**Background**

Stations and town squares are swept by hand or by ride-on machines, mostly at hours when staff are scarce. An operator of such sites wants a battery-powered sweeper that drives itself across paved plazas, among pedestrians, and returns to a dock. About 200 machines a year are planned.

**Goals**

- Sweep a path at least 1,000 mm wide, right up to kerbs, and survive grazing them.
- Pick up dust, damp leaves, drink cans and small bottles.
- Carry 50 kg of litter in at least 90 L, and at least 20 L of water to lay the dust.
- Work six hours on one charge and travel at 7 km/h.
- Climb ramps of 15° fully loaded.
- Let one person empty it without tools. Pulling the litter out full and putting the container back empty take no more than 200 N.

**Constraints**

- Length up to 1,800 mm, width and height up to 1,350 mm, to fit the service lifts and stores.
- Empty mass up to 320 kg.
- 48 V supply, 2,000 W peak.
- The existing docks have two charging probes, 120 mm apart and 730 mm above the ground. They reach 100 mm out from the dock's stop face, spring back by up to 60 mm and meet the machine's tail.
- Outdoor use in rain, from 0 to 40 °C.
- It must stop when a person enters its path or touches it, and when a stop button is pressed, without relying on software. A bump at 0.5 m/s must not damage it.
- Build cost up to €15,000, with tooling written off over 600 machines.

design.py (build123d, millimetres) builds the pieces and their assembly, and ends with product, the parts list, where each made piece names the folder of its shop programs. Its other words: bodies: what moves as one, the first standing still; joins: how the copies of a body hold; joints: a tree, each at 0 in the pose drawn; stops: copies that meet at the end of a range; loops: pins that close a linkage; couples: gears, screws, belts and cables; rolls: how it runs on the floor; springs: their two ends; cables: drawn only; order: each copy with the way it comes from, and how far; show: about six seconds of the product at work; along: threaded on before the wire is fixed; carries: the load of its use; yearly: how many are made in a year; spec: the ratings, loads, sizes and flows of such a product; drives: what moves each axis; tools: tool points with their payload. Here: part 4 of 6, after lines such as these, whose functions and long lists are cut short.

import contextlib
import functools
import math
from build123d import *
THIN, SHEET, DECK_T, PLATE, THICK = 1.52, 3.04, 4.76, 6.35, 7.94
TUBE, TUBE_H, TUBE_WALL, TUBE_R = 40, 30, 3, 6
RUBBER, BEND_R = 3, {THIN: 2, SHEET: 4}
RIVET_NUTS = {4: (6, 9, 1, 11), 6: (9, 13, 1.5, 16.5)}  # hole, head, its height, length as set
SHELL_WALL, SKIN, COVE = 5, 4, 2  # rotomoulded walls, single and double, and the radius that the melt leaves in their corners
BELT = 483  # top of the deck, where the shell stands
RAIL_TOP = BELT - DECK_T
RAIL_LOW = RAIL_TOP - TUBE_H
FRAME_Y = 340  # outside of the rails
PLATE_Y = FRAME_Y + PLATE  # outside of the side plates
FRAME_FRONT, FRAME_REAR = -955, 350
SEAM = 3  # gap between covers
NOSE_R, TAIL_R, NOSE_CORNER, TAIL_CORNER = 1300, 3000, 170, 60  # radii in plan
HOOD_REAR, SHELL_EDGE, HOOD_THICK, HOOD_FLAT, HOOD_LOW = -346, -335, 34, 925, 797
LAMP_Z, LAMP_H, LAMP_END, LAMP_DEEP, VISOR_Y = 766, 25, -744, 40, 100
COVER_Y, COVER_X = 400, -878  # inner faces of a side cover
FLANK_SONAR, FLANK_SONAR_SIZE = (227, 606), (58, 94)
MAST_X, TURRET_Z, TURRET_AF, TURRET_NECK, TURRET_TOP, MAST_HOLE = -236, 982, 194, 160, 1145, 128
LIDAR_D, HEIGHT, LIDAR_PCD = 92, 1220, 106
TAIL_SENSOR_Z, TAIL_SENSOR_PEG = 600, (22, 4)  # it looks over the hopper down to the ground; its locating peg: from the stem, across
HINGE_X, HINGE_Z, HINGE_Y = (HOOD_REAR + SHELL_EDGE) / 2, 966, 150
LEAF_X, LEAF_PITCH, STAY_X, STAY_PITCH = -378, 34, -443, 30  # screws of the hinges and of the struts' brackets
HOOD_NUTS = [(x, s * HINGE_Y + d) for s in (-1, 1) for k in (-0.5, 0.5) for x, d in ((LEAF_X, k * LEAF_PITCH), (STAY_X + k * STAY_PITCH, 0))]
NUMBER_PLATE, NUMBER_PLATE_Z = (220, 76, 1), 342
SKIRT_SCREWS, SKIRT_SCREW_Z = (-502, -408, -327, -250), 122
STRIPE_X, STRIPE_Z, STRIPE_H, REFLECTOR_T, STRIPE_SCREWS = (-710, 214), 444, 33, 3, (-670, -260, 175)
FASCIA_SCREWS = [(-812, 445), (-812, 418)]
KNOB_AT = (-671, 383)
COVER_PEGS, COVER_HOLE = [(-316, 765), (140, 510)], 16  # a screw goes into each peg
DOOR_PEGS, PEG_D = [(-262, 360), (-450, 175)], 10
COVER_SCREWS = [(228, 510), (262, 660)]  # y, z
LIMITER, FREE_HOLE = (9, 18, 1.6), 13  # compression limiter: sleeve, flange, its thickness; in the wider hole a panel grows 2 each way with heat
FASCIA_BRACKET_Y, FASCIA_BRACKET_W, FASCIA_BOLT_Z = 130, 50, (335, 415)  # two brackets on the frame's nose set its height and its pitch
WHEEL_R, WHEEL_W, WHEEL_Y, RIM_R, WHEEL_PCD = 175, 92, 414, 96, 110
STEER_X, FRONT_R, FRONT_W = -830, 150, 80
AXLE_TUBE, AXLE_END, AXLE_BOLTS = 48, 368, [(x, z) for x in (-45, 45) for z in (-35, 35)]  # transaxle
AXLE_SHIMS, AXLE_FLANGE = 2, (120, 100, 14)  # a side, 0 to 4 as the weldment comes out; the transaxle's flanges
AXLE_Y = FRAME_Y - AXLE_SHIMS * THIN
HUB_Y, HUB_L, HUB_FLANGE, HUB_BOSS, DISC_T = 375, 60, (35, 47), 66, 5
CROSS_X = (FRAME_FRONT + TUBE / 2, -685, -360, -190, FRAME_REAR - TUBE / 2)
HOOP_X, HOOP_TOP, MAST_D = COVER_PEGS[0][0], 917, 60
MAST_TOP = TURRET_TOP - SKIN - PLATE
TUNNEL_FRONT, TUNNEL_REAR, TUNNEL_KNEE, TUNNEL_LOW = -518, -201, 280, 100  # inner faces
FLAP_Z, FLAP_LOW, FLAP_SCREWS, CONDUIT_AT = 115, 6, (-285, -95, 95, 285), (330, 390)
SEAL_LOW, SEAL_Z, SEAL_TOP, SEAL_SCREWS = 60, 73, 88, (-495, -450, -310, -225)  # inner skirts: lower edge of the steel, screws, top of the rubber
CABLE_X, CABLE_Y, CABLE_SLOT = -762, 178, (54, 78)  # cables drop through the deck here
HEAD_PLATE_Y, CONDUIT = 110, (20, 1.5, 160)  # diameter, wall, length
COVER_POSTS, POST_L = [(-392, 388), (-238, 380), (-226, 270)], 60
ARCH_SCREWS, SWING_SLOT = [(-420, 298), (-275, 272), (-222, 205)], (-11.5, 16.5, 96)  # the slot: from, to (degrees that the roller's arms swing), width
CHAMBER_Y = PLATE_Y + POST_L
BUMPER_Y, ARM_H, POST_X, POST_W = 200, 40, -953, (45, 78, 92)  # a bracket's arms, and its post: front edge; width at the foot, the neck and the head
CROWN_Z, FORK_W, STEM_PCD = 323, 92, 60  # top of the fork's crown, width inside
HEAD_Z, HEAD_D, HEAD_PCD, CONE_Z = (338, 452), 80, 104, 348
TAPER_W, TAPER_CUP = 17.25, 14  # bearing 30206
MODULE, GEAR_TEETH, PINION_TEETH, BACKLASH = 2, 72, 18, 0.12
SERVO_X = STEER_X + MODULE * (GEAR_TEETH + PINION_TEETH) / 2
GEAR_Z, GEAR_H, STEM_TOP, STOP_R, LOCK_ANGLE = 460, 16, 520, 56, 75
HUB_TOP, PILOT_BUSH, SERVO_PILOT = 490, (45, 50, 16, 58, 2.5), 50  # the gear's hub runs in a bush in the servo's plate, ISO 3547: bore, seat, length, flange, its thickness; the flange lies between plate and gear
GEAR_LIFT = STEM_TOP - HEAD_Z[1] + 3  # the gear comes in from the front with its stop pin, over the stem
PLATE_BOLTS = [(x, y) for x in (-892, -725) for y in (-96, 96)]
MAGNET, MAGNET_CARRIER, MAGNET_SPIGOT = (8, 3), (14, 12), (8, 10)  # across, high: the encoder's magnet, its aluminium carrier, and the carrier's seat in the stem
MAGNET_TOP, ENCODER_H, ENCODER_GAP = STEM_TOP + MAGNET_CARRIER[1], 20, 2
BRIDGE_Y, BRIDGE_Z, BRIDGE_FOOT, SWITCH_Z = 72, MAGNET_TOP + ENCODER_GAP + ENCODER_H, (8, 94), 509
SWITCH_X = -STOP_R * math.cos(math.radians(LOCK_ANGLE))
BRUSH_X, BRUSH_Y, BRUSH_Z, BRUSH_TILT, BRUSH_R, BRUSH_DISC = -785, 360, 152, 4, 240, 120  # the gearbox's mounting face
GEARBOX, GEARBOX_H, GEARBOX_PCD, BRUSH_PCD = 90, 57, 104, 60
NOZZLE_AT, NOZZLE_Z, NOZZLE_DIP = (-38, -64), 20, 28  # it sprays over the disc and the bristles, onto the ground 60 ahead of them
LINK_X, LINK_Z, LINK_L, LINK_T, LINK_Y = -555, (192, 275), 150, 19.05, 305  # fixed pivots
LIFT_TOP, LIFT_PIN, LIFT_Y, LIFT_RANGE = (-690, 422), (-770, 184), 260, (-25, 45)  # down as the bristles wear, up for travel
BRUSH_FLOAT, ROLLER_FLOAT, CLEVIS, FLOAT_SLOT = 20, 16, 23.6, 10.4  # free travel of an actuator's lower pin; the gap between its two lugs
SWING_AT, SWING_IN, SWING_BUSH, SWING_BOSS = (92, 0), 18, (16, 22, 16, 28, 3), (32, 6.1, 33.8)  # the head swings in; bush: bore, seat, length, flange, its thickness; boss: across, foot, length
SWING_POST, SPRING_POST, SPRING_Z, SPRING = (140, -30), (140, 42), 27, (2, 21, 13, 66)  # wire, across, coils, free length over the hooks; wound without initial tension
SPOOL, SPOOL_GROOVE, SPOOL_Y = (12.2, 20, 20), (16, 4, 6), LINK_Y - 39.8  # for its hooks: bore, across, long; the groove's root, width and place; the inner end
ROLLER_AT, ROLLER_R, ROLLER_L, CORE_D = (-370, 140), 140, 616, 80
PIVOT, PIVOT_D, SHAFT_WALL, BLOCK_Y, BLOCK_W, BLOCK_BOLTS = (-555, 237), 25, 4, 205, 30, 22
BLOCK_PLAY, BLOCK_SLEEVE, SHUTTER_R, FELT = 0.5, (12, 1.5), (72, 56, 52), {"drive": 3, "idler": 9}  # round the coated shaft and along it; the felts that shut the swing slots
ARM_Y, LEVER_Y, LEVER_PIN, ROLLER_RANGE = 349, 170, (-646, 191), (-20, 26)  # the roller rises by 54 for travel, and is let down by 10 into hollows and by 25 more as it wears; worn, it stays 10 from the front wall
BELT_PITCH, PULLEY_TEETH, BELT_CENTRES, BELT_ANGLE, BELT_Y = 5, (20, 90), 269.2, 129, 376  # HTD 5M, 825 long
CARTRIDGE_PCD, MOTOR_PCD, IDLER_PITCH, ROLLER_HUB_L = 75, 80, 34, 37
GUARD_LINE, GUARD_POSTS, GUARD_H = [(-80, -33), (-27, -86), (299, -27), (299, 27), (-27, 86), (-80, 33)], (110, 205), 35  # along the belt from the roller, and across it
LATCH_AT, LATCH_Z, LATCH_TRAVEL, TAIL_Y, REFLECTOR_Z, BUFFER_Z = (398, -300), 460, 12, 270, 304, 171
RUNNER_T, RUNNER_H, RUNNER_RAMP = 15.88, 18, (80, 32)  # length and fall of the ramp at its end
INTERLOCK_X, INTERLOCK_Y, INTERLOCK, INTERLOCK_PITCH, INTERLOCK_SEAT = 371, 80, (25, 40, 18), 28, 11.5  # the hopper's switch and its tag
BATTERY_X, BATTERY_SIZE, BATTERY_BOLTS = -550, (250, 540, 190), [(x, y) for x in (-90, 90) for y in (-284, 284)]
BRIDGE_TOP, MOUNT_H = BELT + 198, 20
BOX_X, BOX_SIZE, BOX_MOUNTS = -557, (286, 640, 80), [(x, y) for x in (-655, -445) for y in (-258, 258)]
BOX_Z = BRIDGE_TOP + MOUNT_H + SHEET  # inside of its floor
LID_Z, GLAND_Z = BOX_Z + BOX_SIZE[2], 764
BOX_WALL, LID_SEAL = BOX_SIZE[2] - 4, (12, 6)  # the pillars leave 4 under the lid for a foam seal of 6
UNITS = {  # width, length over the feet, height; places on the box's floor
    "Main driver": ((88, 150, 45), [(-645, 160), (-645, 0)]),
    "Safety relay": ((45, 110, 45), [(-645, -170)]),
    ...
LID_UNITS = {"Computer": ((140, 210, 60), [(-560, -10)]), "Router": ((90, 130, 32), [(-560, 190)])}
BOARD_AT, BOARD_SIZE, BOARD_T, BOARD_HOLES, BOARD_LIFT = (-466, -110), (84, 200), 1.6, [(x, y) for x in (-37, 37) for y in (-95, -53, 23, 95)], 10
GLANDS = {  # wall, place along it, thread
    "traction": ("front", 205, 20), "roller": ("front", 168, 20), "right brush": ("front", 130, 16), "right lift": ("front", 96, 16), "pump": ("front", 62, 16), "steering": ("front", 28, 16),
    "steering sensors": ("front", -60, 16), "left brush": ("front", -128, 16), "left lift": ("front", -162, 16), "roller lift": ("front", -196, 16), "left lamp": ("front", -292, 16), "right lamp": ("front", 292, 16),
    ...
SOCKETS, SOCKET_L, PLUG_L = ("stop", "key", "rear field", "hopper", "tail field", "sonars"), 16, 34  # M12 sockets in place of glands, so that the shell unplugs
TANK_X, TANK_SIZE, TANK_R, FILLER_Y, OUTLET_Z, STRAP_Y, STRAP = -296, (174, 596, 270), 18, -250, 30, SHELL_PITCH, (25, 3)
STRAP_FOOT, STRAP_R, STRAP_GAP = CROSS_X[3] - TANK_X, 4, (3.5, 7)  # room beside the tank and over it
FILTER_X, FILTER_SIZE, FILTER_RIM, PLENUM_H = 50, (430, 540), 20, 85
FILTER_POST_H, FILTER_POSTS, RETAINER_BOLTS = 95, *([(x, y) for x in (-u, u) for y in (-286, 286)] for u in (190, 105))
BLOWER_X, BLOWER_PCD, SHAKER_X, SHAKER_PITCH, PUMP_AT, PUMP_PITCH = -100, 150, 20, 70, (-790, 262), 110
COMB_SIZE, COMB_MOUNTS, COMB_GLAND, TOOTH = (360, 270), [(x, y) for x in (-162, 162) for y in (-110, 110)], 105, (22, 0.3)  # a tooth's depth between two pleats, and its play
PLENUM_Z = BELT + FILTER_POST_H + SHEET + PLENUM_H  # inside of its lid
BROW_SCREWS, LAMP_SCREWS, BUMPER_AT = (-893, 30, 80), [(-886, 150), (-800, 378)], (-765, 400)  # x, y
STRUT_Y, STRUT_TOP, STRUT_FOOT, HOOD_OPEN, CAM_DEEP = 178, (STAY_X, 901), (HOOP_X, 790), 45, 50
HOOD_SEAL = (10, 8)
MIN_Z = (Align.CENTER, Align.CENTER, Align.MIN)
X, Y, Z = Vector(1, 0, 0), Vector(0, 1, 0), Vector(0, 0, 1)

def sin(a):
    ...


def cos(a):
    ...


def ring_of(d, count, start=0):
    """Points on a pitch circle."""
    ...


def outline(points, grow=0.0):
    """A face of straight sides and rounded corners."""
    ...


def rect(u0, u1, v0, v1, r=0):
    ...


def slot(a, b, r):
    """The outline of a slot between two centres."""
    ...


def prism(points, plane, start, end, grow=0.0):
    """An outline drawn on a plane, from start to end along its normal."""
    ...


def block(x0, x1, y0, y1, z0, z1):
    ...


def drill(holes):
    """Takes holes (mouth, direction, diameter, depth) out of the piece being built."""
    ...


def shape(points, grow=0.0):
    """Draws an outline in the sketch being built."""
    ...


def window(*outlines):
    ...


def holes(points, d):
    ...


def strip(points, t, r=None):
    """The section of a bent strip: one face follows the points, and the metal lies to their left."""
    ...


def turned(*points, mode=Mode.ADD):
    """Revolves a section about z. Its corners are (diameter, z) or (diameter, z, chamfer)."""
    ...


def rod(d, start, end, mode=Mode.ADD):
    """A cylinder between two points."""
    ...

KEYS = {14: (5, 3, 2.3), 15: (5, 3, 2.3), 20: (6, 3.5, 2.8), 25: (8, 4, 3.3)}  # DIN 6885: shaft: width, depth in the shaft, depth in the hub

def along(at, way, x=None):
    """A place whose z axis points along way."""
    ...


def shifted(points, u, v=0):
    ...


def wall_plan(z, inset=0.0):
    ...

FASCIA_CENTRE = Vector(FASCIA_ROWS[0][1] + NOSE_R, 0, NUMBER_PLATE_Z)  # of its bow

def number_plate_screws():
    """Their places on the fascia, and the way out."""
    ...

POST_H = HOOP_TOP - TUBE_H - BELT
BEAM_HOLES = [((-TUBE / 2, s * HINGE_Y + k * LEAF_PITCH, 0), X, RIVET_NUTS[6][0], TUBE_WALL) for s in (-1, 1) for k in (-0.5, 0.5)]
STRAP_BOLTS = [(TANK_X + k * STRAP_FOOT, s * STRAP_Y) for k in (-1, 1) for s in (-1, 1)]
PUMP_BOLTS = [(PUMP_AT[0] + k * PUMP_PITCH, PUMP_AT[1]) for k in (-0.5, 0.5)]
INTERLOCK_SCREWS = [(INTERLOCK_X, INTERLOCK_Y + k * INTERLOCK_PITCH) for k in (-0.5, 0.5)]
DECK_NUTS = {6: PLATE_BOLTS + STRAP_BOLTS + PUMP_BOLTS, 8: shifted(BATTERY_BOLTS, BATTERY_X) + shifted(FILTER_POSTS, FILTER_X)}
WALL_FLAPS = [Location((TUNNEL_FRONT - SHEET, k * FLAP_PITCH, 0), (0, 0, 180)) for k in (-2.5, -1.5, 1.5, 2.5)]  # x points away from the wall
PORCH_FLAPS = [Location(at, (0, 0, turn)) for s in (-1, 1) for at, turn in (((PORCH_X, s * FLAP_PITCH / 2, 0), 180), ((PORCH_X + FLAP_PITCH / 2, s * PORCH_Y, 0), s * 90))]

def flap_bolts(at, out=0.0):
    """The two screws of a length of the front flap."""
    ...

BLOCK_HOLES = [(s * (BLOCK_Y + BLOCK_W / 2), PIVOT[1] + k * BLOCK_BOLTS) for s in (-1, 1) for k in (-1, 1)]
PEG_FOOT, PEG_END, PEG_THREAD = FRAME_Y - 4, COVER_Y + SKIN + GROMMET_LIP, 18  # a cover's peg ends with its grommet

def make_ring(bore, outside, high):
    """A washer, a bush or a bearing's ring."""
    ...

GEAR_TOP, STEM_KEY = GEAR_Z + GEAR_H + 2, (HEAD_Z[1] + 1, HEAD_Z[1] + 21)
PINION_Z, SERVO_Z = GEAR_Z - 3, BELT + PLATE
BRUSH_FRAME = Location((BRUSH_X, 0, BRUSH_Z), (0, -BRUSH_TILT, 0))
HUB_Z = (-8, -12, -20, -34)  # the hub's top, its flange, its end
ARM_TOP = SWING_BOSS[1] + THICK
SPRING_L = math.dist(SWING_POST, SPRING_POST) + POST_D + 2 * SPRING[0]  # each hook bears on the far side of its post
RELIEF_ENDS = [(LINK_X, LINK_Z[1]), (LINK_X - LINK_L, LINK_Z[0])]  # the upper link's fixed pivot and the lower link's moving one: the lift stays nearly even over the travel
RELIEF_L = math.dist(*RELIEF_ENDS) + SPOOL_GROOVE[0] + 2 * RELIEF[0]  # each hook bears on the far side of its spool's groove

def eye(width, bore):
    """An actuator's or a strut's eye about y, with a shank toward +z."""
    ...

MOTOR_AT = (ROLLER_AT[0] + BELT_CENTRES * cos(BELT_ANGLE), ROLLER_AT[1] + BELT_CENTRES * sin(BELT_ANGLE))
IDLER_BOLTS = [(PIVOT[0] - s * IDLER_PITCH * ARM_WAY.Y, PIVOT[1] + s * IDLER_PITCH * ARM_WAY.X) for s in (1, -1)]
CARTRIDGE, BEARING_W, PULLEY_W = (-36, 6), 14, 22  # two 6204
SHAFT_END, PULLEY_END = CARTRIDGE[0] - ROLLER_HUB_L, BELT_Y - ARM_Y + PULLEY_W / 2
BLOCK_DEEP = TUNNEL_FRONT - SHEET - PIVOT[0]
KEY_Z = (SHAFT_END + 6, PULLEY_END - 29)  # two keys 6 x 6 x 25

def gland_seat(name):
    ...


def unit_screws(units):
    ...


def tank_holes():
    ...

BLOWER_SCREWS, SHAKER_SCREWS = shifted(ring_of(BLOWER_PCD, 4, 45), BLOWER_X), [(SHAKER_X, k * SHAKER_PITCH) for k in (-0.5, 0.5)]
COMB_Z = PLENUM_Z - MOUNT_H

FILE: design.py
def make_visor():
    x, _, screw = BROW_SCREWS
    with BuildPart() as visor:
        add(prism([(-908, LAMP_Z), (-876, LAMP_Z), (-876, LAMP_Z + LAMP_H), (-912, LAMP_Z + LAMP_H), (-928, LAMP_Z + 19), (-928, LAMP_Z + 16)], Plane.XZ, SEAM - VISOR_Y, VISOR_Y - SEAM))
        add(block(-940, -870, -62, 62, LAMP_Z, LAMP_Z + 17), mode=Mode.SUBTRACT)
        drill([((x, s * screw, LAMP_Z), Z, 4.5, LAMP_H) for s in (-1, 1)])
    return visor.part


def make_hood_seal():
    """Along the front of both lamps and the visor; the hood squeezes it by a quarter."""
    width, t = HOOD_SEAL
    with BuildPart() as seal:
        with BuildSketch():
            add(Pos(0, 0, -HOOD_LOW) * Face(wall_plan(HOOD_LOW, -2.5)))
            add(Pos(0, 0, -HOOD_LOW) * Face(wall_plan(HOOD_LOW, width - 2.5)), mode=Mode.SUBTRACT)
            add(outline(rect(-1000, LAMP_END - 2, -500, 500)), mode=Mode.INTERSECT)
        extrude(amount=t)
    return seal.part


def make_brow_camera():
    with BuildPart() as camera:
        add(prism(rect(-50, 50, 0, 16, 4), Plane.YZ, -13, 13))
        drill([((-13, y, 8), X, 10, 1.5) for y in (-34, 0, 34)] + [((0, s * BROW_SCREWS[1], 0), Z, 4, 8) for s in (-1, 1)])
    return camera.part


def stem():
    """M16 x 1.5, through the shell."""
    turned((0, -20), (16, -20, 0.9), (16, 0), (0, 0))


def make_camera():
    with BuildPart() as camera:
        stem()
        turned((0, 0), (34, 0), (34, 4, 1.5), (18, 4), (12, 6.5), (0, 7.5))
    return camera.part


def make_sonar():
    """Three heads in a row, on a blister's slope."""
    with BuildPart() as sonar:
        stem()
        loft([Plane.XY.offset(z) * outline(slot((-36, 0), (36, 0), 12 - z / 3)) for z in (0, 4)], ruled=True)
        drill([((34 * k, 0, 4), -Z, 15, 1) for k in (-1, 0, 1)])
    return sonar.part


def make_twin_sonar():
    w, h = FLANK_SONAR_SIZE
    with BuildPart() as sonar:
        stem()
        loft([Plane.XY.offset(z) * outline(slot((0, (w - h) / 2), (0, (h - w) / 2), w / 2 - 1 - z / 3)) for z in (0, 7)], ruled=True)
        drill([((0, s * (h - w) / 2, 7), -Z, 24, 2) for s in (-1, 1)])
    return sonar.part


def make_tail_sensor():
    """Its dome watches the whole half space behind the tail."""
    at, d = TAIL_SENSOR_PEG
    with BuildPart() as sensor:
        stem()
        with Locations((0, 0, 20)):
            Sphere(26, arc_size1=0, align=MIN_Z)
        turned((0, 0), (64, 0, 1), (64, 20, 2), (0, 20))
        rod(d, (at, 0, -SHELL_WALL), (at, 0, 0))
    return sensor.part


def make_number_plate():
    """It takes the fascia's bow."""
    w, h, t = NUMBER_PLATE
    with BuildPart() as plate:
        add(prism(rect(-w / 2, w / 2, NUMBER_PLATE_Z - h / 2, NUMBER_PLATE_Z + h / 2, 4), Plane.YZ, -1100, -1000))
        rod(2 * (NOSE_R + t), FASCIA_CENTRE - Z * h, FASCIA_CENTRE + Z * h, Mode.INTERSECT)
        rod(2 * NOSE_R, FASCIA_CENTRE - Z * h, FASCIA_CENTRE + Z * h, Mode.SUBTRACT)
        drill([(at - out, out, 4, t + 2) for at, out in number_plate_screws()])
    return plate.part


def make_charging_contact():
    with BuildPart() as contact:
        stem()
        turned((0, 0), (44, 0), (44, 6, 2), (0, 6))
    return contact.part


def make_scanner():
    with BuildPart() as scanner:
        turned((0, 0), (76, 0), (76, 5, 1), (50, 5), (50, 12), (42, 14), (42, 32, 4), (0, 32))
        drill([((u, v, 0), Z, 4.5, 5) for u, v in ring_of(64, 3, -90)])
    return scanner.part


def make_stop_body():
    with BuildPart() as body:
        turned((0, -22), (22, -22, 0.6), (22, 0), (29.5, 0), (29.5, 11, 1), (16.1, 11), (16.1, -5), (0, -5))
    return body.part


def make_stop_head():
    with BuildPart() as head:
        turned((0, 0), (16, 0), (16, 20), (40, 20), (40, 33, 2), (26, 38), (0, 39))
    return head.part


def make_key_barrel():
    """Drawn at "on", with the key taken out."""
    with BuildPart() as barrel:
        turned((0, -4.9), (16, -4.9), (16, 12, 0.5), (0, 12))
        add(block(-4, 4, -1, 1, 2, 12), mode=Mode.SUBTRACT)
    return barrel.part


def make_stop_contacts():
    with BuildPart() as contacts:
        add(prism(rect(-15, 15, -19, 19, 3), Plane.XY, -47, -16))
        drill([((0, 0, -16), -Z, 22, 6)])
    return contacts.part


LIDAR_H, LIDAR_WINDOW = HEIGHT - TURRET_TOP, (14, 68)


def make_lidar():
    low, high = LIDAR_WINDOW
    with BuildPart() as lidar:
        turned((0, 0), (LIDAR_PCD + 12, 0), (LIDAR_PCD + 12, 4, 1), (LIDAR_D, 4), (LIDAR_D, low), (60, low), (60, high), (LIDAR_D, high), (LIDAR_D, LIDAR_H, 3), (0, LIDAR_H))
        drill([((u, v, 0), Z, 4.5, 4) for u, v in ring_of(LIDAR_PCD, 4, 45)])
    return lidar.part


def make_lidar_window():
    return make_ring(LIDAR_D - 6, LIDAR_D, LIDAR_WINDOW[1] - LIDAR_WINDOW[0])


def make_turret_gasket():
    """Pushed onto the edge of the turret's floor, which lies from z = 0 up. The roof squeezes its bulb by about a third."""
    d = MAST_HOLE
    with BuildPart() as gasket:
        turned((d - 4, -2), (d + 2, -11.5, 2), (d + 20, -11.5, 2), (d + 20, 0), (d, 0), (d, SKIN), (d + 3, SKIN), (d, SKIN + 3), (d - 4, SKIN + 3))
    return gasket.part


def make_side_reflector():
    with BuildPart() as reflector:
        with BuildSketch(Plane.XZ):
            shape(rect(*STRIPE_X, STRIPE_Z - STRIPE_H / 2, STRIPE_Z + STRIPE_H / 2, 2))
            holes([(STRIPE_SCREWS[1], STRIPE_Z)], 4.5)
            window(*[slot((x - 2.5, STRIPE_Z), (x + 2.5, STRIPE_Z), 2.25) for x in STRIPE_SCREWS[::2]])  # the panel grows more with heat
        extrude(amount=REFLECTOR_T)
    return reflector.part


def make_fascia_shim():
    (x, high), (_, low) = FASCIA_SCREWS
    with BuildPart() as shim:
        with BuildSketch(Plane.XZ):
            shape(rect(x - 16, x + 16, low - 32, high + 14, 4))
            holes(FASCIA_SCREWS, 6.6)
        extrude(amount=THIN)
    return shim.part


# ---- Hood: hinges and struts are drawn about their pins
LEAF_T, LEAF_Z, BEAM_X = 2.5, HOOD_FLAT - RIVET_NUTS[6][2], HOOP_X - TUBE / 2 - RIVET_NUTS[6][2]  # both leaves lie on the heads of rivet nuts


def make_hood_leaf():
    """The strut's bracket is screwed under its far end, so the strut's push stays in steel."""
    back, low = HOOD_REAR + 0.5 - HINGE_X, LEAF_Z - HINGE_Z
    with BuildPart() as leaf:
        add(prism(strip([(back, -8), (back, low), (STAY_X - 27 - HINGE_X, low)], LEAF_T, 1.5), Plane.XZ, -30, 30))
        add(block(back, back + LEAF_T, -15, 15, -8, 0))
        rod(9, (0, -15, 0), (0, 15, 0))
        drill([((0, -15, 0), Y, 4.06, 30)] + [((x - HINGE_X, y - HINGE_Y, low), -Z, 6.6, LEAF_T) for x, y in HOOD_NUTS if y > 0])
    return leaf.part


def make_fixed_leaf():
    back, screw = BEAM_X - HINGE_X, HOOP_TOP - TUBE_H / 2 - HINGE_Z
    with BuildPart() as leaf:
        add(block(back - LEAF_T, back, -30, 30, screw - 12, -8))
        for s in (-1, 1):
            add(block(back - LEAF_T, back, *sorted((s * 15.1, s * 30)), -8, -1))
            rod(8.8, (0, s * 15.1, 0), (0, s * 30, 0))
        rod(4, (0, -30, 0), (0, 30, 0))
        drill([((back, k * LEAF_PITCH, screw), -X, 6.6, LEAF_T) for k in (-0.5, 0.5)])
    return leaf.part


def make_strut_bracket():
    """Its top lies on z = 0, its leg's outer face on y = 0."""
    pin, inward = STRUT_TOP[1] - LEAF_Z + LEAF_T, STRUT_Y - HINGE_Y
    with BuildPart() as bracket:
        add(prism(strip([(0, -12), (0, 0), (-inward - 12, 0)], SHEET), Plane.YZ, -25, 25))
        add(prism([(-25, -12), (-9, pin - 9, 8), (9, pin - 9, 8), (25, -12)], Plane.XZ, 0, SHEET))
        drill([((0, 0, pin), -Y, 5, SHEET)] + [((k * STAY_PITCH, -inward, 0), -Z, 6.6, SHEET) for k in (-0.5, 0.5)])
    return bracket.part


def strut_length(angle):
    u, v = STRUT_TOP[0] - HINGE_X, STRUT_TOP[1] - HINGE_Z
    return math.dist((HINGE_X + u * cos(angle) + v * sin(angle), HINGE_Z - u * sin(angle) + v * cos(angle)), STRUT_FOOT)


STRUT_GLAND = 122


def make_strut_tube():
    with BuildPart() as tube:
        eye(9.8, 6.05)
        turned((0, 10), (9, 10), (9, 24), (15, 26), (15, STRUT_GLAND + 8, 1), (6.06, STRUT_GLAND + 8), (6.06, STRUT_GLAND), (12.06, STRUT_GLAND), (12.06, 28), (0, 28))
    return tube.part


def make_strut_rod():
    """Its piston meets the gland when the hood is open."""
    piston = strut_length(HOOD_OPEN) - STRUT_GLAND
    with BuildPart() as part:
        eye(9.8, 6.05)
        turned((0, 10), (6, 10), (6, piston), (12, piston), (12, piston + 6), (0, piston + 6))
    return part.part


def make_lock_housing():
    with BuildPart() as housing:
        turned((13.06, 3), (24, 3, 1.5), (24, 0), (19, 0), (19, -32, 0.6), (13.06, -32))
    return housing.part


def make_lock_plug():
    with BuildPart() as plug:
        turned((0, 3.6), (15, 3.6), (15, 3.1), (13, 3.1), (13, -32.1), (15, -32.1), (15, -CAM_DEEP), (0, -CAM_DEEP))
        add(block(-4, 4, -4, 4, -CAM_DEEP - 2.7, -CAM_DEEP))
        add(block(-4, 4, -1, 1, -4, 4), mode=Mode.SUBTRACT)
        drill([((0, 0, -CAM_DEEP - 2.7), Z, 5, 12)])
    return plug.part


def make_lock_cam():
    with BuildPart() as cam:
        with BuildSketch(Plane.XY.offset(-CAM_DEEP - 3)):
            shape(slot((0, 0), (26, 0), 9))
            window(rect(-4.05, 4.05, -4.05, 4.05))
        extrude(amount=3)
    return cam.part


def make_hood_bumper():
    with BuildPart() as bumper:
        turned((0, 0), (16, 0), (13, HOOD_LOW - LAMP_Z - LAMP_H), (0, HOOD_LOW - LAMP_Z - LAMP_H))
    return bumper.part


# ================================================================ The build, in the order of the line: where each copy goes, what moves with it, and how it comes in
PLACES, BODIES, JOINS, ORDER, STOPS, SPRINGS = {}, {"frame": []}, [], [], [], []
BENCHES = [ORDER]
HOME, SIDES = Location(), {"left": -1, "right": 1}


def place(name, at=HOME, body="frame"):
    PLACES.setdefault(name, []).append(at)
    copy = f"{name}-{len(PLACES[name])}"
    BODIES.setdefault(body, []).append(copy)
    return copy


def bring(copies, way=None, travel=60, then=(), **words):
    """A step of the order. then: further moves on the way out, where one isn't enough."""
    if then:
        words["path"] = [[round(v, 4) for v in move] for move in (way * travel, *then)]
    elif way:
        words.update({"from": [round(v, 5) for v in way], "travel": travel})
    BENCHES[-1].append({"put": copies, **words})
    return copies


def put(name, at=HOME, way=None, travel=60, body="frame", then=(), **joins):
    """One copy in one step. joins: weld=[copies], glue=[copies] and so on."""
    copy = bring([place(name, at, body)], way, travel, then)[0]
    JOINS.extend([copy, other, kind] for kind, others in joins.items() for other in others)
    return copy


def put_unit(parts, way, travel=60, then=()):
    """The parts (name, place, body) of one bought unit."""
    return bring([place(*part) for part in parts], way, travel, then)


def fasten(name, points, out, body="frame", travel=None, then=()):
    """Screws, nuts or washers that bear at the points and come in from out."""
    length = float(name.split("x")[-1]) if "x" in name.split()[-1] else 30
    return bring([place(name, along(p, out), body) for p in points], Vector(out), travel or length + 20, then)


def fix_nuts(name, points, out, carrier, join, body="frame"):
    """Nuts that are welded, pressed or riveted into a wall."""
    JOINS.extend([carrier, nut, join] for nut in fasten(name, points, out, body, 20))


@contextlib.contextmanager
def aside(name, way, travel, then=(), **words):
    """What is put inside this block is built on a bench, and then brought in as one."""
    BENCHES.append([])
    yield
    steps = BENCHES.pop()
    BENCHES[-1].append({"group": name, "steps": steps})
    bring(["@" + name], way, travel, then, **words)


def end_stops(name, travel, pin, slotted):
    """A pin meets both ends of its slot."""
    STOPS.extend({"joint": name, "at": at, "between": [pin, slotted]} for at in (0, travel))


def out_of(at):
    return Plane(at).z_dir


def on(at, points, z=0):
    return [(at * Pos(u, v, z)).position for u, v in points]


def side(s, y, t):
    """The place of a plate drawn on Plane.XZ whose inner face lies at y on side s."""
    return Pos(0, y + t if s > 0 else -y, 0)


def clevis(s, y):
    """The places of two lugs round the rod of an actuator that hangs on a face at y."""
    return [side(s, y - 10 + v, THICK) for v in (-CLEVIS / 2 - THICK, CLEVIS / 2)]


def at_y(points, y):
    return [(x, y, z) for x, z in points]


def at_z(points, z):
    return [(x, y, z) for x, y in points]


def in_seat(d, z):
    """The place of a key whose middle lies at z on a shaft."""
    return along((d / 2 - KEYS[d][1], 0, z), X, Z)


def end_screw(d, at, z, way, body):
    """Holds a keyed hub on the end of its shaft. The washer is one size up, to span the hub's bore."""
    face, out, (length, washer) = on(at, [(0, 0)], z)[0], out_of(at) * way, {5: (16, 6), 6: (20, 8), 8: (20, 10)}[d]
    fasten(f"Thick washer M{washer}", [face], out, body)
    fasten(f"Flanged screw M{d}x{length}", [face + out * THICK_WASHERS[washer][2]], out, body)


THICK_WASHERS = {6: (6.4, 17, 3), 8: (8.4, 23, 4), 10: (10.5, 28, 4)}  # DIN 6340
LARGE_WASHERS = {5: (5.3, 15, 1.2), 12: (13, 37, 3)}  # ISO 7093
WASHERS = {8: (8.4, 16, 1.6), 16: (17, 30, 3), 20: (21, 37, 3)}  # ISO 7089


def weld_frame():
    """MIG, in a jig."""
    middle = RAIL_TOP - TUBE_H / 2
    deck = put("Deck")
    for d, points in DECK_NUTS.items():
        fix_nuts(f"Weld nut M{d}", at_z(points, RAIL_TOP), -Z, deck, "weld")
    fix_nuts("Weld nut M6", at_z(shifted(RETAINER_BOLTS, FILTER_X), BELT), Z, deck, "weld")
    rails = [put("Rail", Location(((FRAME_FRONT + FRAME_REAR) / 2, s * (FRAME_Y - TUBE / 2), middle), (0, 0, 90)), -Z, weld=[deck]) for s in (-1, 1)]
    members = [put("Cross member", Pos(x, 0, middle), -Z, weld=[deck] + rails) for x in CROSS_X]
    ribs = [put("Head rib", side(s, HEAD_PLATE_Y - PLATE, PLATE), -Z, weld=[deck] + members[:2]) for s in (-1, 1)]
    put("Head plate", HOME, -Z, weld=members[:2] + ribs)
    for s, y in ((-1, LIFT_Y), (1, LIFT_Y), (-1, LEVER_Y)):
        put("Lift lug", side(s, y, THICK), -Z, weld=[members[1]])
    plates = [put(f"Side plate {name}", side(s, FRAME_Y, PLATE), Y * s, weld=[rail]) for (name, s), rail in zip(SIDES.items(), rails)]
    front = put("Tunnel front", HOME, -Z, 400, weld=plates)
    JOINS.extend([front, nut, "weld"] for nut in bring([place("Square weld nut M8", along((TUNNEL_FRONT, *at), X, Y)) for at in BLOCK_HOLES], X, 20))
    put("Deflector", HOME, X, 20, then=[-Z * 400], weld=plates + [front])
    rear = put("Tunnel rear", HOME, -Z, 400, weld=plates + [members[3], front])
    fix_nuts("Weld nut M6", [(TUNNEL_REAR, y, FLAP_Z) for y in FLAP_SCREWS], -X, rear, "weld")
    for wall, flaps in ((front, WALL_FLAPS), (put("Porch", HOME, -X, weld=[front]), PORCH_FLAPS)):
        for at in flaps:
            fix_nuts("Weld nut M6", flap_bolts(at, -SHEET), -Plane(at).x_dir, wall, "weld")
    put("Conduit", along((TUNNEL_REAR + SHEET, *CONDUIT_AT), -X), X, 250, weld=[plates[1]])
    put("Latch lug", HOME, X, weld=[members[4], rails[0]])
    put("Battery bridge", HOME, Z, weld=[deck])
    bulkhead = put("Bulkhead", HOME, Z, weld=[deck])
    fix_nuts("Weld nut M6", [(COVER_X + SHEET, s * y, z) for y, z in COVER_SCREWS for s in (-1, 1)], X, bulkhead, "weld")
    brow = put("Brow plate", HOME, Z, weld=[bulkhead])
    for d, points in ((5, LAMP_SCREWS), (4, [BROW_SCREWS[::2]])):
        fix_nuts(f"Weld nut M{d}", [(x, s * y, LAMP_Z - SHEET) for x, y in points for s in (-1, 1)], -Z, brow, "weld")
    put("Lock strike", side(1, 20, SHEET), Z, weld=[brow])
    posts = []
    for s, plate in zip((-1, 1), plates):
        put("Runner", side(s, FRAME_Y - RUNNER_T, RUNNER_T), -Y * s, weld=[plate])
        put("Link bracket", side(s, LINK_Y, THICK), -X, weld=[front])
        put("Fascia bracket", Pos(FRAME_FRONT - DECK_T, s * FASCIA_BRACKET_Y, 0), -X, weld=[members[0]])
        put("Bumper lug", side(s, BUMPER_Y + THICK, THICK), -Z, weld=[members[0], deck])
        posts.append(put("Hoop post", Location((HOOP_X, s * (FRAME_Y - TUBE_H / 2), BELT + POST_H / 2), (90, 0, 0)), Z, weld=[deck]))
        for (x, z), carrier in zip(COVER_PEGS, (posts[-1], put("Peg lug", side(s, FRAME_Y - PLATE, PLATE), Z, weld=[deck]))):
            put("Cover peg", along((x, s * PEG_FOOT, z), Y * s), Y * s, weld=[carrier])
    beam = put("Hoop beam", Pos(HOOP_X, 0, HOOP_TOP - TUBE_H / 2), Z, weld=posts)
    for s in (-1, 1):
        put("Strut hanger", side(s, STRUT_Y - PLATE, PLATE), -Z, weld=[beam])
    put("Gutter", HOME, -X, weld=posts + [beam])
    mast = put("Mast", Pos(MAST_X, 0, HOOP_TOP + THICK), Z, weld=[put("Mast shelf", HOME, Z, weld=[beam])])
    put("Mast plate", Pos(MAST_X, 0, MAST_TOP), Z, weld=[mast])
    # After the powder coat:
    fix_nuts("Rivet nut M6", [Vector(HOOP_X, 0, HOOP_TOP - TUBE_H / 2) + hole[0] for hole in BEAM_HOLES], -X, beam, "crimp")
    for s in (-1, 1):
        put("Slot grommet", Pos(CABLE_X, s * CABLE_Y, BELT), Z, 20, snap=[deck])
    put("Mouth seal", HOME, X, 40, then=[-Z * 500], glue=[rear])
    put("Top seal", HOME, X, 600, glue=rails + members[4:])
    put("Hopper switch", along((INTERLOCK_X, INTERLOCK_Y, RAIL_TOP), -Z, X), -Z)
    fasten("Screw M4x16", at_z(INTERLOCK_SCREWS, RAIL_TOP - INTERLOCK_SEAT), -Z)


def fit_inner_skirt(s):
    put("Inner skirt", side(s, FRAME_Y - RUBBER, RUBBER), -Y * s)
    put("Inner strip", side(s, FRAME_Y - RUBBER - SHEET, SHEET), -Y * s)
    fasten("Flanged screw M6x12", [(x, s * (FRAME_Y - RUBBER - SHEET), SEAL_Z) for x in SEAL_SCREWS], -Y * s)


def fit_flaps():
    fit_inner_skirt(1)
    x = TUNNEL_REAR + SHEET
    put("Flap", Pos(x, 0, 0), -Z, 150)
    put("Flap strip", Pos(x + RUBBER, 0, 0), -Z, 150)
    fasten("Flanged screw M6x16", [(x + RUBBER + SHEET, y, FLAP_Z) for y in FLAP_SCREWS], X)
    for at in PORCH_FLAPS + WALL_FLAPS:
        put("Front flap", at, -Z, 150)
        put("Front strip", at * Pos(RUBBER, 0, 0), -Z, 150)
        fasten("Flanged screw M6x16", flap_bolts(at, RUBBER + SHEET), Plane(at).x_dir)


def fit_axle():
    hubs = {name: along((0, s * HUB_Y, WHEEL_R), Y * s, X) for name, s in SIDES.items()}
    put_unit([("Transaxle", Pos(0, 0, WHEEL_R), "frame")] + [("Half shaft", at, f"{name} wheel") for name, at in hubs.items()], -Z, 250)
    for name, s in SIDES.items():
        for k in range(AXLE_SHIMS):
            put("Axle shim", Pos(0, 0, WHEEL_R) * side(s, AXLE_Y + k * THIN, THIN), -Z, 150)
        fasten("Bolt M10x25", at_y(shifted(AXLE_BOLTS, 0, WHEEL_R), s * PLATE_Y), Y * s)
        put("Wheel hub", hubs[name], Y * s, 100, f"{name} wheel")
        fasten("Washer M16", on(hubs[name], [(0, 0)], HUB_L), Y * s, f"{name} wheel")
        fasten("Nut M16", on(hubs[name], [(0, 0)], HUB_L + WASHERS[16][2]), Y * s, f"{name} wheel")


def fit_wheels_and_brushes():
    for name, s in SIDES.items():
        at = along((0, s * WHEEL_Y, WHEEL_R), Y * s, X)
        put_unit([("Rear tyre", at, f"{name} wheel"), ("Rear rim", at, f"{name} wheel")], Y * s, 120)
        fasten("Bolt M10x20", on(at, ring_of(WHEEL_PCD, 6), HUB_Y + HUB_FLANGE[1] + DISC_T - WHEEL_Y), Y * s, f"{name} wheel")
        at = brush_frame(s)
        put_unit([("Brush disc", at, f"{name} brush"), ("Bristles", at, f"{name} brush")], -out_of(at))
        fasten("Screw M6x20", on(at, ring_of(BRUSH_PCD, 3, 60), HUB_Z[3] + 2), -out_of(at), f"{name} brush")

def fit_steering():
    axis, lower, upper = Pos(STEER_X, 0, 0), along((STEER_X, 0, CONE_Z + TAPER_W), -Z), along((STEER_X, 0, HEAD_Z[1] - TAPER_W), Z)
    with aside("steering head", -Z, 150):
        head = put("Steering head", axis)
        for at in (lower, upper):
            put("Taper cup", at, out_of(at), press=[head])
    fasten("Bolt M8x20", on(axis, ring_of(HEAD_PCD, 4, 45), RAIL_LOW), Z, travel=60, then=[X * 40, Y * 500])
    with aside("fork", -Z, 250):
        crown = put("Fork crown", axis, body="fork")
        for s in (-1, 1):
            put("Fork leg", axis * side(s, FORK_W / 2, THICK), -Z, body="fork", weld=[crown])
        with aside("stem", Z, 30):  # under the press, with a sleeve on the inner ring
            spindle = put("Stem", axis, body="fork")
            put("Shaft seal", Pos(STEER_X, 0, HEAD_Z[0]), Z, 200, "fork", press=[spindle])
            put("Taper cone", lower, Z, 200, "fork", press=[spindle])
        fasten("Bolt M8x20", on(axis, ring_of(STEM_PCD, 4, 45), CROWN_Z - THICK), -Z, "fork")
        at = along((STEER_X, 0, FRONT_R), Y, X)
        put_unit([("Front tyre", at, "front wheel"), ("Front rim", at, "front wheel"), ("Front sleeve", at, "fork")], -Z, 200)
        fasten("Axle bolt M20x140", [(STEER_X, -FORK_W / 2 - THICK, FRONT_R)], -Y, "fork")
        fasten("Nut M20", [(STEER_X, FORK_W / 2 + THICK, FRONT_R)], Y, "fork", 50)
    put("Taper cone", upper, Z, 100, "fork")
    put("Key 8x7x20", axis * in_seat(25, sum(STEM_KEY) / 2), X, 30, "fork")
    with aside("steering gear", Z, GEAR_LIFT, [-X * 300]):  # under the press, with the gear's rim on the anvil, which stops the pin flush
        gear = put("Steering gear", axis, body="fork")
        put("Stop pin", Pos(STEER_X - STOP_R, 0, GEAR_Z), Z, body="fork", press=[gear])
    fasten("Washer M20", [(STEER_X, 0, HUB_TOP)], Z, "fork")
    fasten("Nut M20", [(STEER_X, 0, HUB_TOP + WASHERS[20][2])], Z, "fork")
    carrier = put("Magnet carrier", Pos(STEER_X, 0, STEM_TOP), Z, body="fork", glue=["Stem-1"])
    put("Encoder magnet", Pos(STEER_X, 0, MAGNET_TOP - MAGNET[1]), Z, body="fork", glue=[carrier])
    with aside("servo plate", Z, 53, [-X * 300]):
        plate = put("Servo plate")
        put("Pilot bush", along((STEER_X, 0, BELT), -Z), -Z, press=[plate])
    fasten("Bolt M6x20", at_z(PLATE_BOLTS, SERVO_Z), Z)
    servo, turn = Pos(SERVO_X, 0, SERVO_Z), Rot(0, 0, 180 / PINION_TEETH)
    with aside("steering drive", Z, 400):
        put_unit([("Servo", servo, "frame"), ("Servo shaft", servo * turn, "pinion")], Z)
        put("Pinion", Pos(SERVO_X, 0, 0) * turn, -Z, body="pinion")
        end_screw(5, Pos(SERVO_X, 0, 0), PINION_Z, -1, "pinion")
    fasten("Screw M5x16", on(servo, ring_of(70, 4, 45), 10), Z, travel=400)
    with aside("encoder", Z, 60):
        put("Encoder bridge", axis)
        put("Encoder", Pos(STEER_X, 0, BRIDGE_Z), -Z)
        fasten("Screw M4x10", [(STEER_X, s * 13, BRIDGE_Z + SHEET) for s in (-1, 1)], Z)
    fasten("Button screw M6x8", [(STEER_X + BRIDGE_FOOT[0], s * BRIDGE_FOOT[1], SERVO_Z + SHEET) for s in (-1, 1)], Z)
    for s in (-1, 1):
        for name in ("Proximity sensor", "Sensor nut"):
            fasten(name, [(STEER_X + SWITCH_X, s * (BRIDGE_Y + SHEET), SWITCH_Z)], Y * s, travel=35)


def fit_cartridge(at, shaft, keys):
    """Two bearings, a spacer, the shaft and the hub that enters the roller."""
    out, housing, inner_rings = out_of(at), put("Cartridge", at, body="swing frame"), []
    for z, way in ((CARTRIDGE[0], -out), (CARTRIDGE[1] - BEARING_W, out)):
        if inner_rings:
            put("Bearing spacer", at * Pos(0, 0, CARTRIDGE[0] + BEARING_W), out, body="roller")
        outer, inner = put_unit([("Bearing outer", at * Pos(0, 0, z), "swing frame"), ("Bearing inner", at * Pos(0, 0, z), "roller")], way)
        JOINS.append([outer, housing, "press"])
        inner_rings.append(inner)
    put(shaft, at, -out, 120, "roller", press=inner_rings)
    for z in keys:
        put("Key 6x6x25", at * in_seat(20, z + 12.5), X, 50, "roller")
    put("Roller hub", at, -out, body="roller")
    end_screw(8, at, SHAFT_END, -1, "roller")


def fit_actuator(name, y, pin, lug, travel, motor_side):
    """Hangs an actuator between a face of the frame, at y, and a pin that floats in the slots of a clevis."""
    s, body = math.copysign(1, y), f"{name} pin"
    top, low = (Vector(x, y - s * 10, z) for x, z in (LIFT_TOP, pin))
    way = (low - top).normalized()
    across = way.cross(Y) * motor_side
    path = (-Z, 12, [-X * 350]) if motor_side < 0 else (-X, 6, [-Z * 6, -X * 55, -Z * 450])
    put_unit([("Actuator", along(top, way, across), f"{name} actuator"), ("Actuator rod", along(low, -way, across), f"{name} rod")], *path)
    fasten("Shoulder screw 10x20", at_y([LIFT_TOP], y), -Y * s, "frame", 50, [-Z * 500])
    fasten("Thin nut M8", at_y([LIFT_TOP], y + s * THICK), Y * s, "frame", 15, [-X * 260])
    screw, = fasten("Shoulder screw 10x40", at_y([pin], y + s * 10), -Y * s, body, 70)
    fasten("Washer M8", at_y([pin], y + s * 10), Y * s, body, 16)
    fasten("Nut M8", at_y([pin], y + s * (10 + WASHERS[8][2])), Y * s, body, 16)
    end_stops(f"{name} float.slide", travel, screw, lug)


def fit_roller():
    x, z = PIVOT
    seats = [(x, s * (BLOCK_Y + BLOCK_W / 2), z) for s in (-1, 1)]
    for at in seats:
        put("Pivot block", along(at, Y, X), -X)
    with aside("swing frame", -X, 750):
        shaft = put("Cross shaft", along((x, 0, z), Y), body="swing frame")
        for at in clevis(-1, LEVER_Y):
            put("Lift lever", at, -Y, 240, "swing frame", weld=[shaft])
        for s in (-1, 1):
            put("Thrust ring", Pos(x, 0, z) * side(s, BLOCK_Y - BLOCK_PLAY - SHEET, SHEET), Y * s, 180, "swing frame", weld=[shaft])
        put("Idler head", side(-1, ARM_Y, THICK), -Y, body="swing frame", weld=[shaft])
        arm = put("Drive arm", side(1, ARM_Y, THICK), Y, body="swing frame", weld=[shaft])
        put("Drive felt", side(1, ARM_Y - FELT["drive"], FELT["drive"]), -Y, body="swing frame", glue=[arm])
    for at in seats:
        put("Pivot block", along(at, Y, -X), -X)
    bring([place("Block sleeve", along((x - BLOCK_DEEP, *p), X)) for p in BLOCK_HOLES], -X, 80)
    fasten("Bolt M8x80", [(x - BLOCK_DEEP, *p) for p in BLOCK_HOLES], -X)
    drive, idler = (along((ROLLER_AT[0], y, ROLLER_AT[1]), way, X) for y, way in ((ARM_Y, Y), (-ARM_Y - THICK, -Y)))
    with aside("drive cartridge", -Y, 100):
        fit_cartridge(drive, "Drive shaft", KEY_Z)
    fasten("Flanged screw M6x16", on(drive, ring_of(CARTRIDGE_PCD, 4, 45), THICK), Y, "swing frame")
    put("Roller pulley", drive, Y, body="roller")
    end_screw(8, drive, PULLEY_END, 1, "roller")
    motor = along((MOTOR_AT[0], ARM_Y, MOTOR_AT[1]), -Y, (cos(BELT_ANGLE), 0, sin(BELT_ANGLE)))
    put_unit([("Roller motor", motor, "swing frame"), ("Motor shaft", motor, "roller rotor")], -Y, 80)
    fasten("Flanged screw M6x16", on(motor, ring_of(MOTOR_PCD, 4, 45), -THICK), Y, "swing frame")
    put("Motor pulley", motor * Pos(0, 0, -PULLEY_END), Y, body="roller rotor")
    end_screw(5, motor, -PULLEY_END, -1, "roller rotor")
    bring([place("Belt", Pos(0, BELT_Y, 0), "swing frame")], in_place="wound")  # slipped over both pulleys with the motor slid in, then tensioned
    guard, posts = along((ROLLER_AT[0], ARM_Y + THICK + GUARD_H, ROLLER_AT[1]), -Y, Plane(motor).x_dir), [(u, 0) for u in GUARD_POSTS]
    fasten(f"Spacer M6x{GUARD_H}", on(guard, posts, GUARD_H), Y, "swing frame", 30)
    put("Belt guard", guard, Y, body="swing frame")
    fasten("Flanged screw M6x12", on(guard, posts, -THIN), Y, "swing frame")
    put("Roller", along((ROLLER_AT[0], -THICK / 2, ROLLER_AT[1]), Y, X), -Y, 720, "roller")
    with aside("arch plate", -Y, 100):
        plate = put("Arch plate", side(-1, PLATE_Y, SHEET))
        put("Arch sill", side(-1, FRAME_Y, PLATE), Y, weld=[plate])
        fit_inner_skirt(-1)
    fasten("Flanged screw M6x12", at_y(ARCH_SCREWS, -PLATE_Y - SHEET), -Y)
    with aside("idler", -Y, 120):
        fit_cartridge(idler, "Idler shaft", KEY_Z[:1])
        end_screw(8, idler, CARTRIDGE[1], 1, "roller")
        plate = put("Idler plate", side(-1, ARM_Y + THICK, THICK), -Y, body="swing frame")
        put("Idler felt", side(-1, ARM_Y + THICK - FELT["idler"], FELT["idler"]), Y, 100, "swing frame", glue=[plate])
        fasten("Flanged screw M6x16", on(idler, ring_of(CARTRIDGE_PCD, 4, 45), THICK), -Y, "swing frame")
    fasten("Bolt M8x16", at_y(IDLER_BOLTS, -ARM_Y - 2 * THICK), -Y, "swing frame")


def brush_frame(s):
    return Pos(0, s * BRUSH_Y, 0) * BRUSH_FRAME


def on_head(s, point, z=0):
    """A point of the left brush's frame, or its mirror image on the right."""
    return on(brush_frame(s), [(point[0], -s * point[1])], z)[0]


def fit_link_screw(s, at, body, nut_way):
    """Where the relief spring hangs, the screw is longer and carries a spool."""
    x, z = at
    if at in RELIEF_ENDS:
        put("Spring spool", along((x, s * SPOOL_Y, z), Y * s), Z, 30, body, [-X * 450])
        fasten("Shoulder screw 12x40", [(x, s * LINK_Y, z)], -Y * s, body, 60, [Z * 30])
    else:
        fasten("Shoulder screw 12x20", [(x, s * LINK_Y, z)], -Y * s, body, 40, [Z * 30])
    fasten("Thin nut M10", [(x, s * (LINK_Y + THICK), z)], Y * s, body, 12, [nut_way])


def fit_links(name, s):
    for z, link in zip(LINK_Z, (f"{name} lower link", f"{name} upper link")):
        at = along((LINK_X, s * (LINK_Y - 10) - LINK_T / 2, z), Y, X)
        with aside(link, -X, 450):
            bar = put("Link", at, body=link)
            for u in (0, -LINK_L):
                put("Link bush", at * Pos(u, 0, LINK_T / 2 - 8), Y, body=link, press=[bar])
        fit_link_screw(s, (LINK_X, z), "frame", -X * 450)


def fit_side_brush(name, s):
    carrier, head, brush, frame = f"{name} carrier", f"{name} head", f"{name} brush", brush_frame(s)
    up, hand, pivot = out_of(frame), Rot(180 * (s > 0), 0, 0), frame * Pos(*SWING_AT, SWING_BOSS[1])
    with aside(carrier, -X, 300):
        arm = put("Carrier arm", frame * Pos(0, 0, ARM_TOP - THICK / 2) * hand, body=carrier)
        boss = put("Swing boss", pivot, up, body=carrier, weld=[arm])
        put("Carrier upright", side(s, LINK_Y, THICK), up, body=carrier, weld=[arm])
        lugs = [put("Carrier lug", at, up, body=carrier, weld=[arm]) for at in clevis(s, LIFT_Y)]
        for at in (pivot * Rot(180, 0, 0), pivot * Pos(0, 0, SWING_BOSS[2])):
            put("Swing bush", at, out_of(at), body=carrier, press=[boss])
    for z in LINK_Z:
        fit_link_screw(s, (LINK_X - LINK_L, z), carrier, -X * 200)
    a, b = (Vector(p) for p in at_y(RELIEF_ENDS, s * (SPOOL_Y + SPOOL_GROOVE[2])))
    way, beyond = (b - a).normalized(), (RELIEF_L - (b - a).length) / 2
    spring = put("Relief spring", along(a - way * beyond, way, Y.cross(way)), Y.cross(way), 30, carrier, [-X * 400])
    SPRINGS.append({"copy": spring, "from": ["frame", list(a - way * beyond)], "to": [carrier, list(b + way * beyond)]})
    fit_actuator(name, s * LIFT_Y, LIFT_PIN, lugs[0], BRUSH_FLOAT, -1)
    with aside(head, -Plane(frame).x_dir, 300):
        base = put("Carrier base", frame * Pos(0, 0, -THICK / 2) * hand, body=head)
        put("Tangle guard", frame * Pos(0, 0, -THICK), -up, body=head, weld=[base])
        put_unit([("Brush motor", frame, head), ("Brush shaft", frame, brush)], up)
        fasten("Screw M8x65", on(frame, ring_of(GEARBOX_PCD, 4, 45), GEARBOX_H), up, head)
        put("Nozzle", along(on_head(s, NOZZLE_AT), up, Plane(frame).x_dir), up, body=head)
        fasten("Thin nut M10", [on_head(s, NOZZLE_AT, -THICK)], -up, head)
        put("Brush hub", frame, -up, body=brush)
        end_screw(6, frame, HUB_Z[3], -1, brush)
        fasten("Large washer M12", [on_head(s, SWING_AT)], up, head)
    fasten("Shoulder screw 16x40", [on_head(s, SWING_AT, LARGE_WASHERS[12][2])], up, head, 70)
    fasten("Thin nut M12", [on_head(s, SWING_AT, -THICK)], -up, head)
    post, = fasten("Shoulder screw 10x40", [on_head(s, SWING_POST)], up, head)
    fasten("Shoulder screw 10x30", [on_head(s, SPRING_POST, ARM_TOP)], up, carrier)
    end_stops(f"{name} swing", SWING_IN, post, arm)
    a, b = (on_head(s, point, SPRING_Z) for point in (SWING_POST, SPRING_POST))
    way, beyond, back = (b - a).normalized(), (SPRING_L - (b - a).length) / 2, Plane(frame).x_dir
    spring = put("Swing spring", along(a - way * beyond, way, back), back, 30, carrier, [Z * 60])
    SPRINGS.append({"copy": spring, "from": [head, list(a - way * beyond)], "to": [carrier, list(b + way * beyond)]})


def fit_chamber_cover(name, s):
    fasten(f"Spacer M6x{POST_L}", at_y(COVER_POSTS, s * PLATE_Y), Y * s, travel=30)
    fasten("Spacer M6x80", at_y([KNOB_AT], s * PLATE_Y), Y * s, travel=30)
    with aside(f"{name} chamber cover", Y * s, 60):
        cover = put("Chamber cover", side(s, CHAMBER_Y, SHEET))
        for at in at_y(DOOR_PEGS, s * CHAMBER_Y):
            put("Door peg", along(at, Y * s), Y * s, weld=[cover])
        fix_nuts("Weld nut M6", [(x, s * CHAMBER_Y, SKIRT_SCREW_Z) for x in SKIRT_SCREWS], -Y * s, cover, "weld")
        put("Skirt", side(s, CHAMBER_Y + SHEET, RUBBER), Y * s)
        put("Skirt strip", side(s, CHAMBER_Y + SHEET + RUBBER, SHEET), Y * s)
        fasten("Flanged screw M6x16", [(x, s * (CHAMBER_Y + 2 * SHEET + RUBBER), SKIRT_SCREW_Z) for x in SKIRT_SCREWS], Y * s)
    fasten("Bolt M6x12", at_y(COVER_POSTS, s * (CHAMBER_Y + SHEET)), Y * s)


def fit_units(units, z, sheet):
    fix_nuts("Clinch nut M4", at_z(unit_screws(units), z - SHEET), -Z, sheet, "press")
    for name, (_, places) in units.items():
        for at in at_z(places, z):
            put(name, Pos(at), Z, 100)
    fasten("Screw M4x10", at_z(unit_screws(units), z + 3), Z, travel=90)


def fit_gland(name, d, seat):
    fasten(name, [seat.origin], seat.z_dir)
    fasten(f"Panel nut M{d}", [seat.origin - seat.z_dir * SHEET], -seat.z_dir, travel=15)


def load_deck():
    for at in at_z(BOX_MOUNTS, BRIDGE_TOP):
        put("Buffer", Pos(at), Z)
    fasten("Button screw M6x10", at_z(BOX_MOUNTS, BRIDGE_TOP - SHEET), -Z)
    put("Battery", Pos(BATTERY_X, 0, BELT), -Y, 700)
    fasten("Bolt M8x16", at_z(shifted(BATTERY_BOLTS, BATTERY_X), BELT + 4), Z)
    put("Pump", Pos(*PUMP_AT, BELT), Y, 150)
    fasten("Bolt M6x20", at_z(PUMP_BOLTS, BELT + 6), Z)
    with aside("control box", Z, 400):
        box, posts = put("Control box", Pos(BOX_X, 0, BOX_Z)), shifted(BOARD_HOLES, *BOARD_AT)
        for s in (-1, 1):
            put("Box end", Pos(BOX_X, 0, BOX_Z) * side(s, BOX_SIZE[1] / 2 - SHEET, SHEET), Y * s, weld=[box])
        fix_nuts("Clinch nut M3", at_z(posts, BOX_Z - SHEET), -Z, box, "press")
        fit_units(UNITS, BOX_Z, box)
        fasten("Spacer M3x10", at_z(posts, BOX_Z), Z, travel=90)
        put("Controller board", Pos(*BOARD_AT, BOX_Z + BOARD_LIFT), Z, 100)
        fasten("Screw M3x6", at_z(posts, BOX_Z + BOARD_LIFT + BOARD_T), Z, travel=90)
        for name, (_, _, d) in GLANDS.items():
            fit_gland("Panel socket" if name in SOCKETS else f"Gland M{d}", d, gland_seat(name))
        fit_gland("Vent plug", 20, Plane((BOX_X, -BOX_SIZE[1] / 2, GLAND_Z), z_dir=-Y))
    fasten("Pillar M6x80", at_z(BOX_MOUNTS, BOX_Z), Z)
    middle = BELT + TANK_SIZE[2] / 2
    for n, s in enumerate((-1, 1), 1):
        put("End pad", along((HOOP_X, s * (FRAME_Y - TUBE_H), middle), -Y * s, Z), -Y * s, glue=[f"Hoop post-{n}"])
    with aside("tank", Z, 10, [X * 800]):
        at = Pos(TANK_X, 0, BELT)
        tank = put("Tank", at)
        for name, (mouth_at, way, _, _) in zip(("Tank elbow", "Tank outlet"), tank_holes()):
            put(name, at * along(mouth_at, -way, X), -way, snap=[tank])
        for name, s in SIDES.items():
            with aside(f"{name} strap", Z, 300):
                strap = put("Tank strap", Pos(TANK_X, s * STRAP_Y, BELT))
                put("Top pad", along((TANK_X, s * STRAP_Y, BELT + TANK_SIZE[2] + STRAP_GAP[1]), -Z, X), -Z, 300, glue=[strap])
                for k in (-1, 1):
                    put("Side pad", along((TANK_X + k * (TANK_SIZE[0] / 2 + STRAP_GAP[0]), s * STRAP_Y, middle), -X * k, Z), -X * k, 30, glue=[strap])
    fasten("Bolt M6x16", at_z(STRAP_BOLTS, BELT + STRAP[1]), Z)
    with aside("lid", Z, 200):
        lid = put("Box lid", Pos(BOX_X, 0, LID_Z))
        fit_units(LID_UNITS, LID_Z + SHEET, lid)
        put("Lid seal", Pos(BOX_X, 0, LID_Z - LID_SEAL[1]), -Z, glue=[lid])
    fasten("Bolt M6x12", at_z(BOX_MOUNTS, LID_Z + SHEET), Z)
    top, posts = BELT + FILTER_POST_H, shifted(FILTER_POSTS, FILTER_X)
    fasten(f"Spacer M8x{FILTER_POST_H}", at_z(posts, BELT), Z, travel=30)
    with aside("plenum", Z, 60):
        clamp, mounts = put("Filter clamp", Pos(FILTER_X, 0, top)), shifted(COMB_MOUNTS, FILTER_X)
        put("Plenum", Location((FILTER_X, 0, PLENUM_Z), (180, 0, 0)), Z, weld=[clamp])
        put("Blower", Pos(FILTER_X + BLOWER_X, 0, PLENUM_Z + SHEET), Z)
        fasten("Bolt M6x12", at_z(shifted(BLOWER_SCREWS, FILTER_X), PLENUM_Z), -Z)
        fit_gland("Gland M16", 16, Plane((FILTER_X + COMB_GLAND, 0, PLENUM_Z + SHEET)))
        bring([place("Buffer", Pos(at)) for at in at_z(mounts, COMB_Z)], -Z)
        fasten("Nut M6", at_z(mounts, PLENUM_Z + SHEET), Z)
        with aside("comb", -Z, 120):
            put("Shaker comb", Pos(FILTER_X, 0, 0))
            put("Shaker", along((FILTER_X + SHAKER_X, 0, COMB_Z - SHEET), -Z, X), -Z, 100)
            fasten("Bolt M6x12", at_z(shifted(SHAKER_SCREWS, FILTER_X), COMB_Z), Z)
        fasten("Button screw M6x10", at_z(mounts, COMB_Z - SHEET), -Z)
    fasten("Bolt M8x16", at_z(posts, top + SHEET), Z)
    for name in ("Filter", "Filter retainer"):
        put(name, Pos(FILTER_X, 0, RAIL_TOP), -Z, 155, then=[X * 700])
    fasten("Bolt M6x16", at_z(shifted(RETAINER_BOLTS, FILTER_X), RAIL_TOP - SHEET), -Z)
    at = Pos(*LATCH_AT, LATCH_Z + PLATE)
    put_unit([("Plunger body", at, "frame"), ("Plunger pin", at, "latch")], Z)
    fasten("Panel nut M16", [(*LATCH_AT, LATCH_Z)], -Z)
    put("Brow camera", Pos(BROW_SCREWS[0], 0, LAMP_Z), Z)
    fasten("Screw M4x10", [(BROW_SCREWS[0], s * BROW_SCREWS[1], LAMP_Z - SHEET) for s in (-1, 1)], -Z)


def fit_scanner(at, moulding):
    points, seat = shifted(ring_of(64, 3, 90), *at[:2]), at[2] - RIVET_NUTS[4][2]
    fix_nuts("Rivet nut M4", at_z(points, at[2]), -Z, moulding, "crimp")
    put("Scanner", along((*at[:2], seat), -Z, X), -Z)
    fasten("Button screw M4x16", at_z(points, seat - 5), -Z)


def bolt_moulding(points, s, face, length):
    """Through the wide holes in the outer wall. face: where the inner wall lies."""
    fasten("Limiter", at_y(points, s * (face + SKIN)), Y * s, travel=130)
    fasten(f"Flanged screw M6x{length}", at_y(points, s * (face + SKIN + LIMITER[2])), Y * s, travel=130)
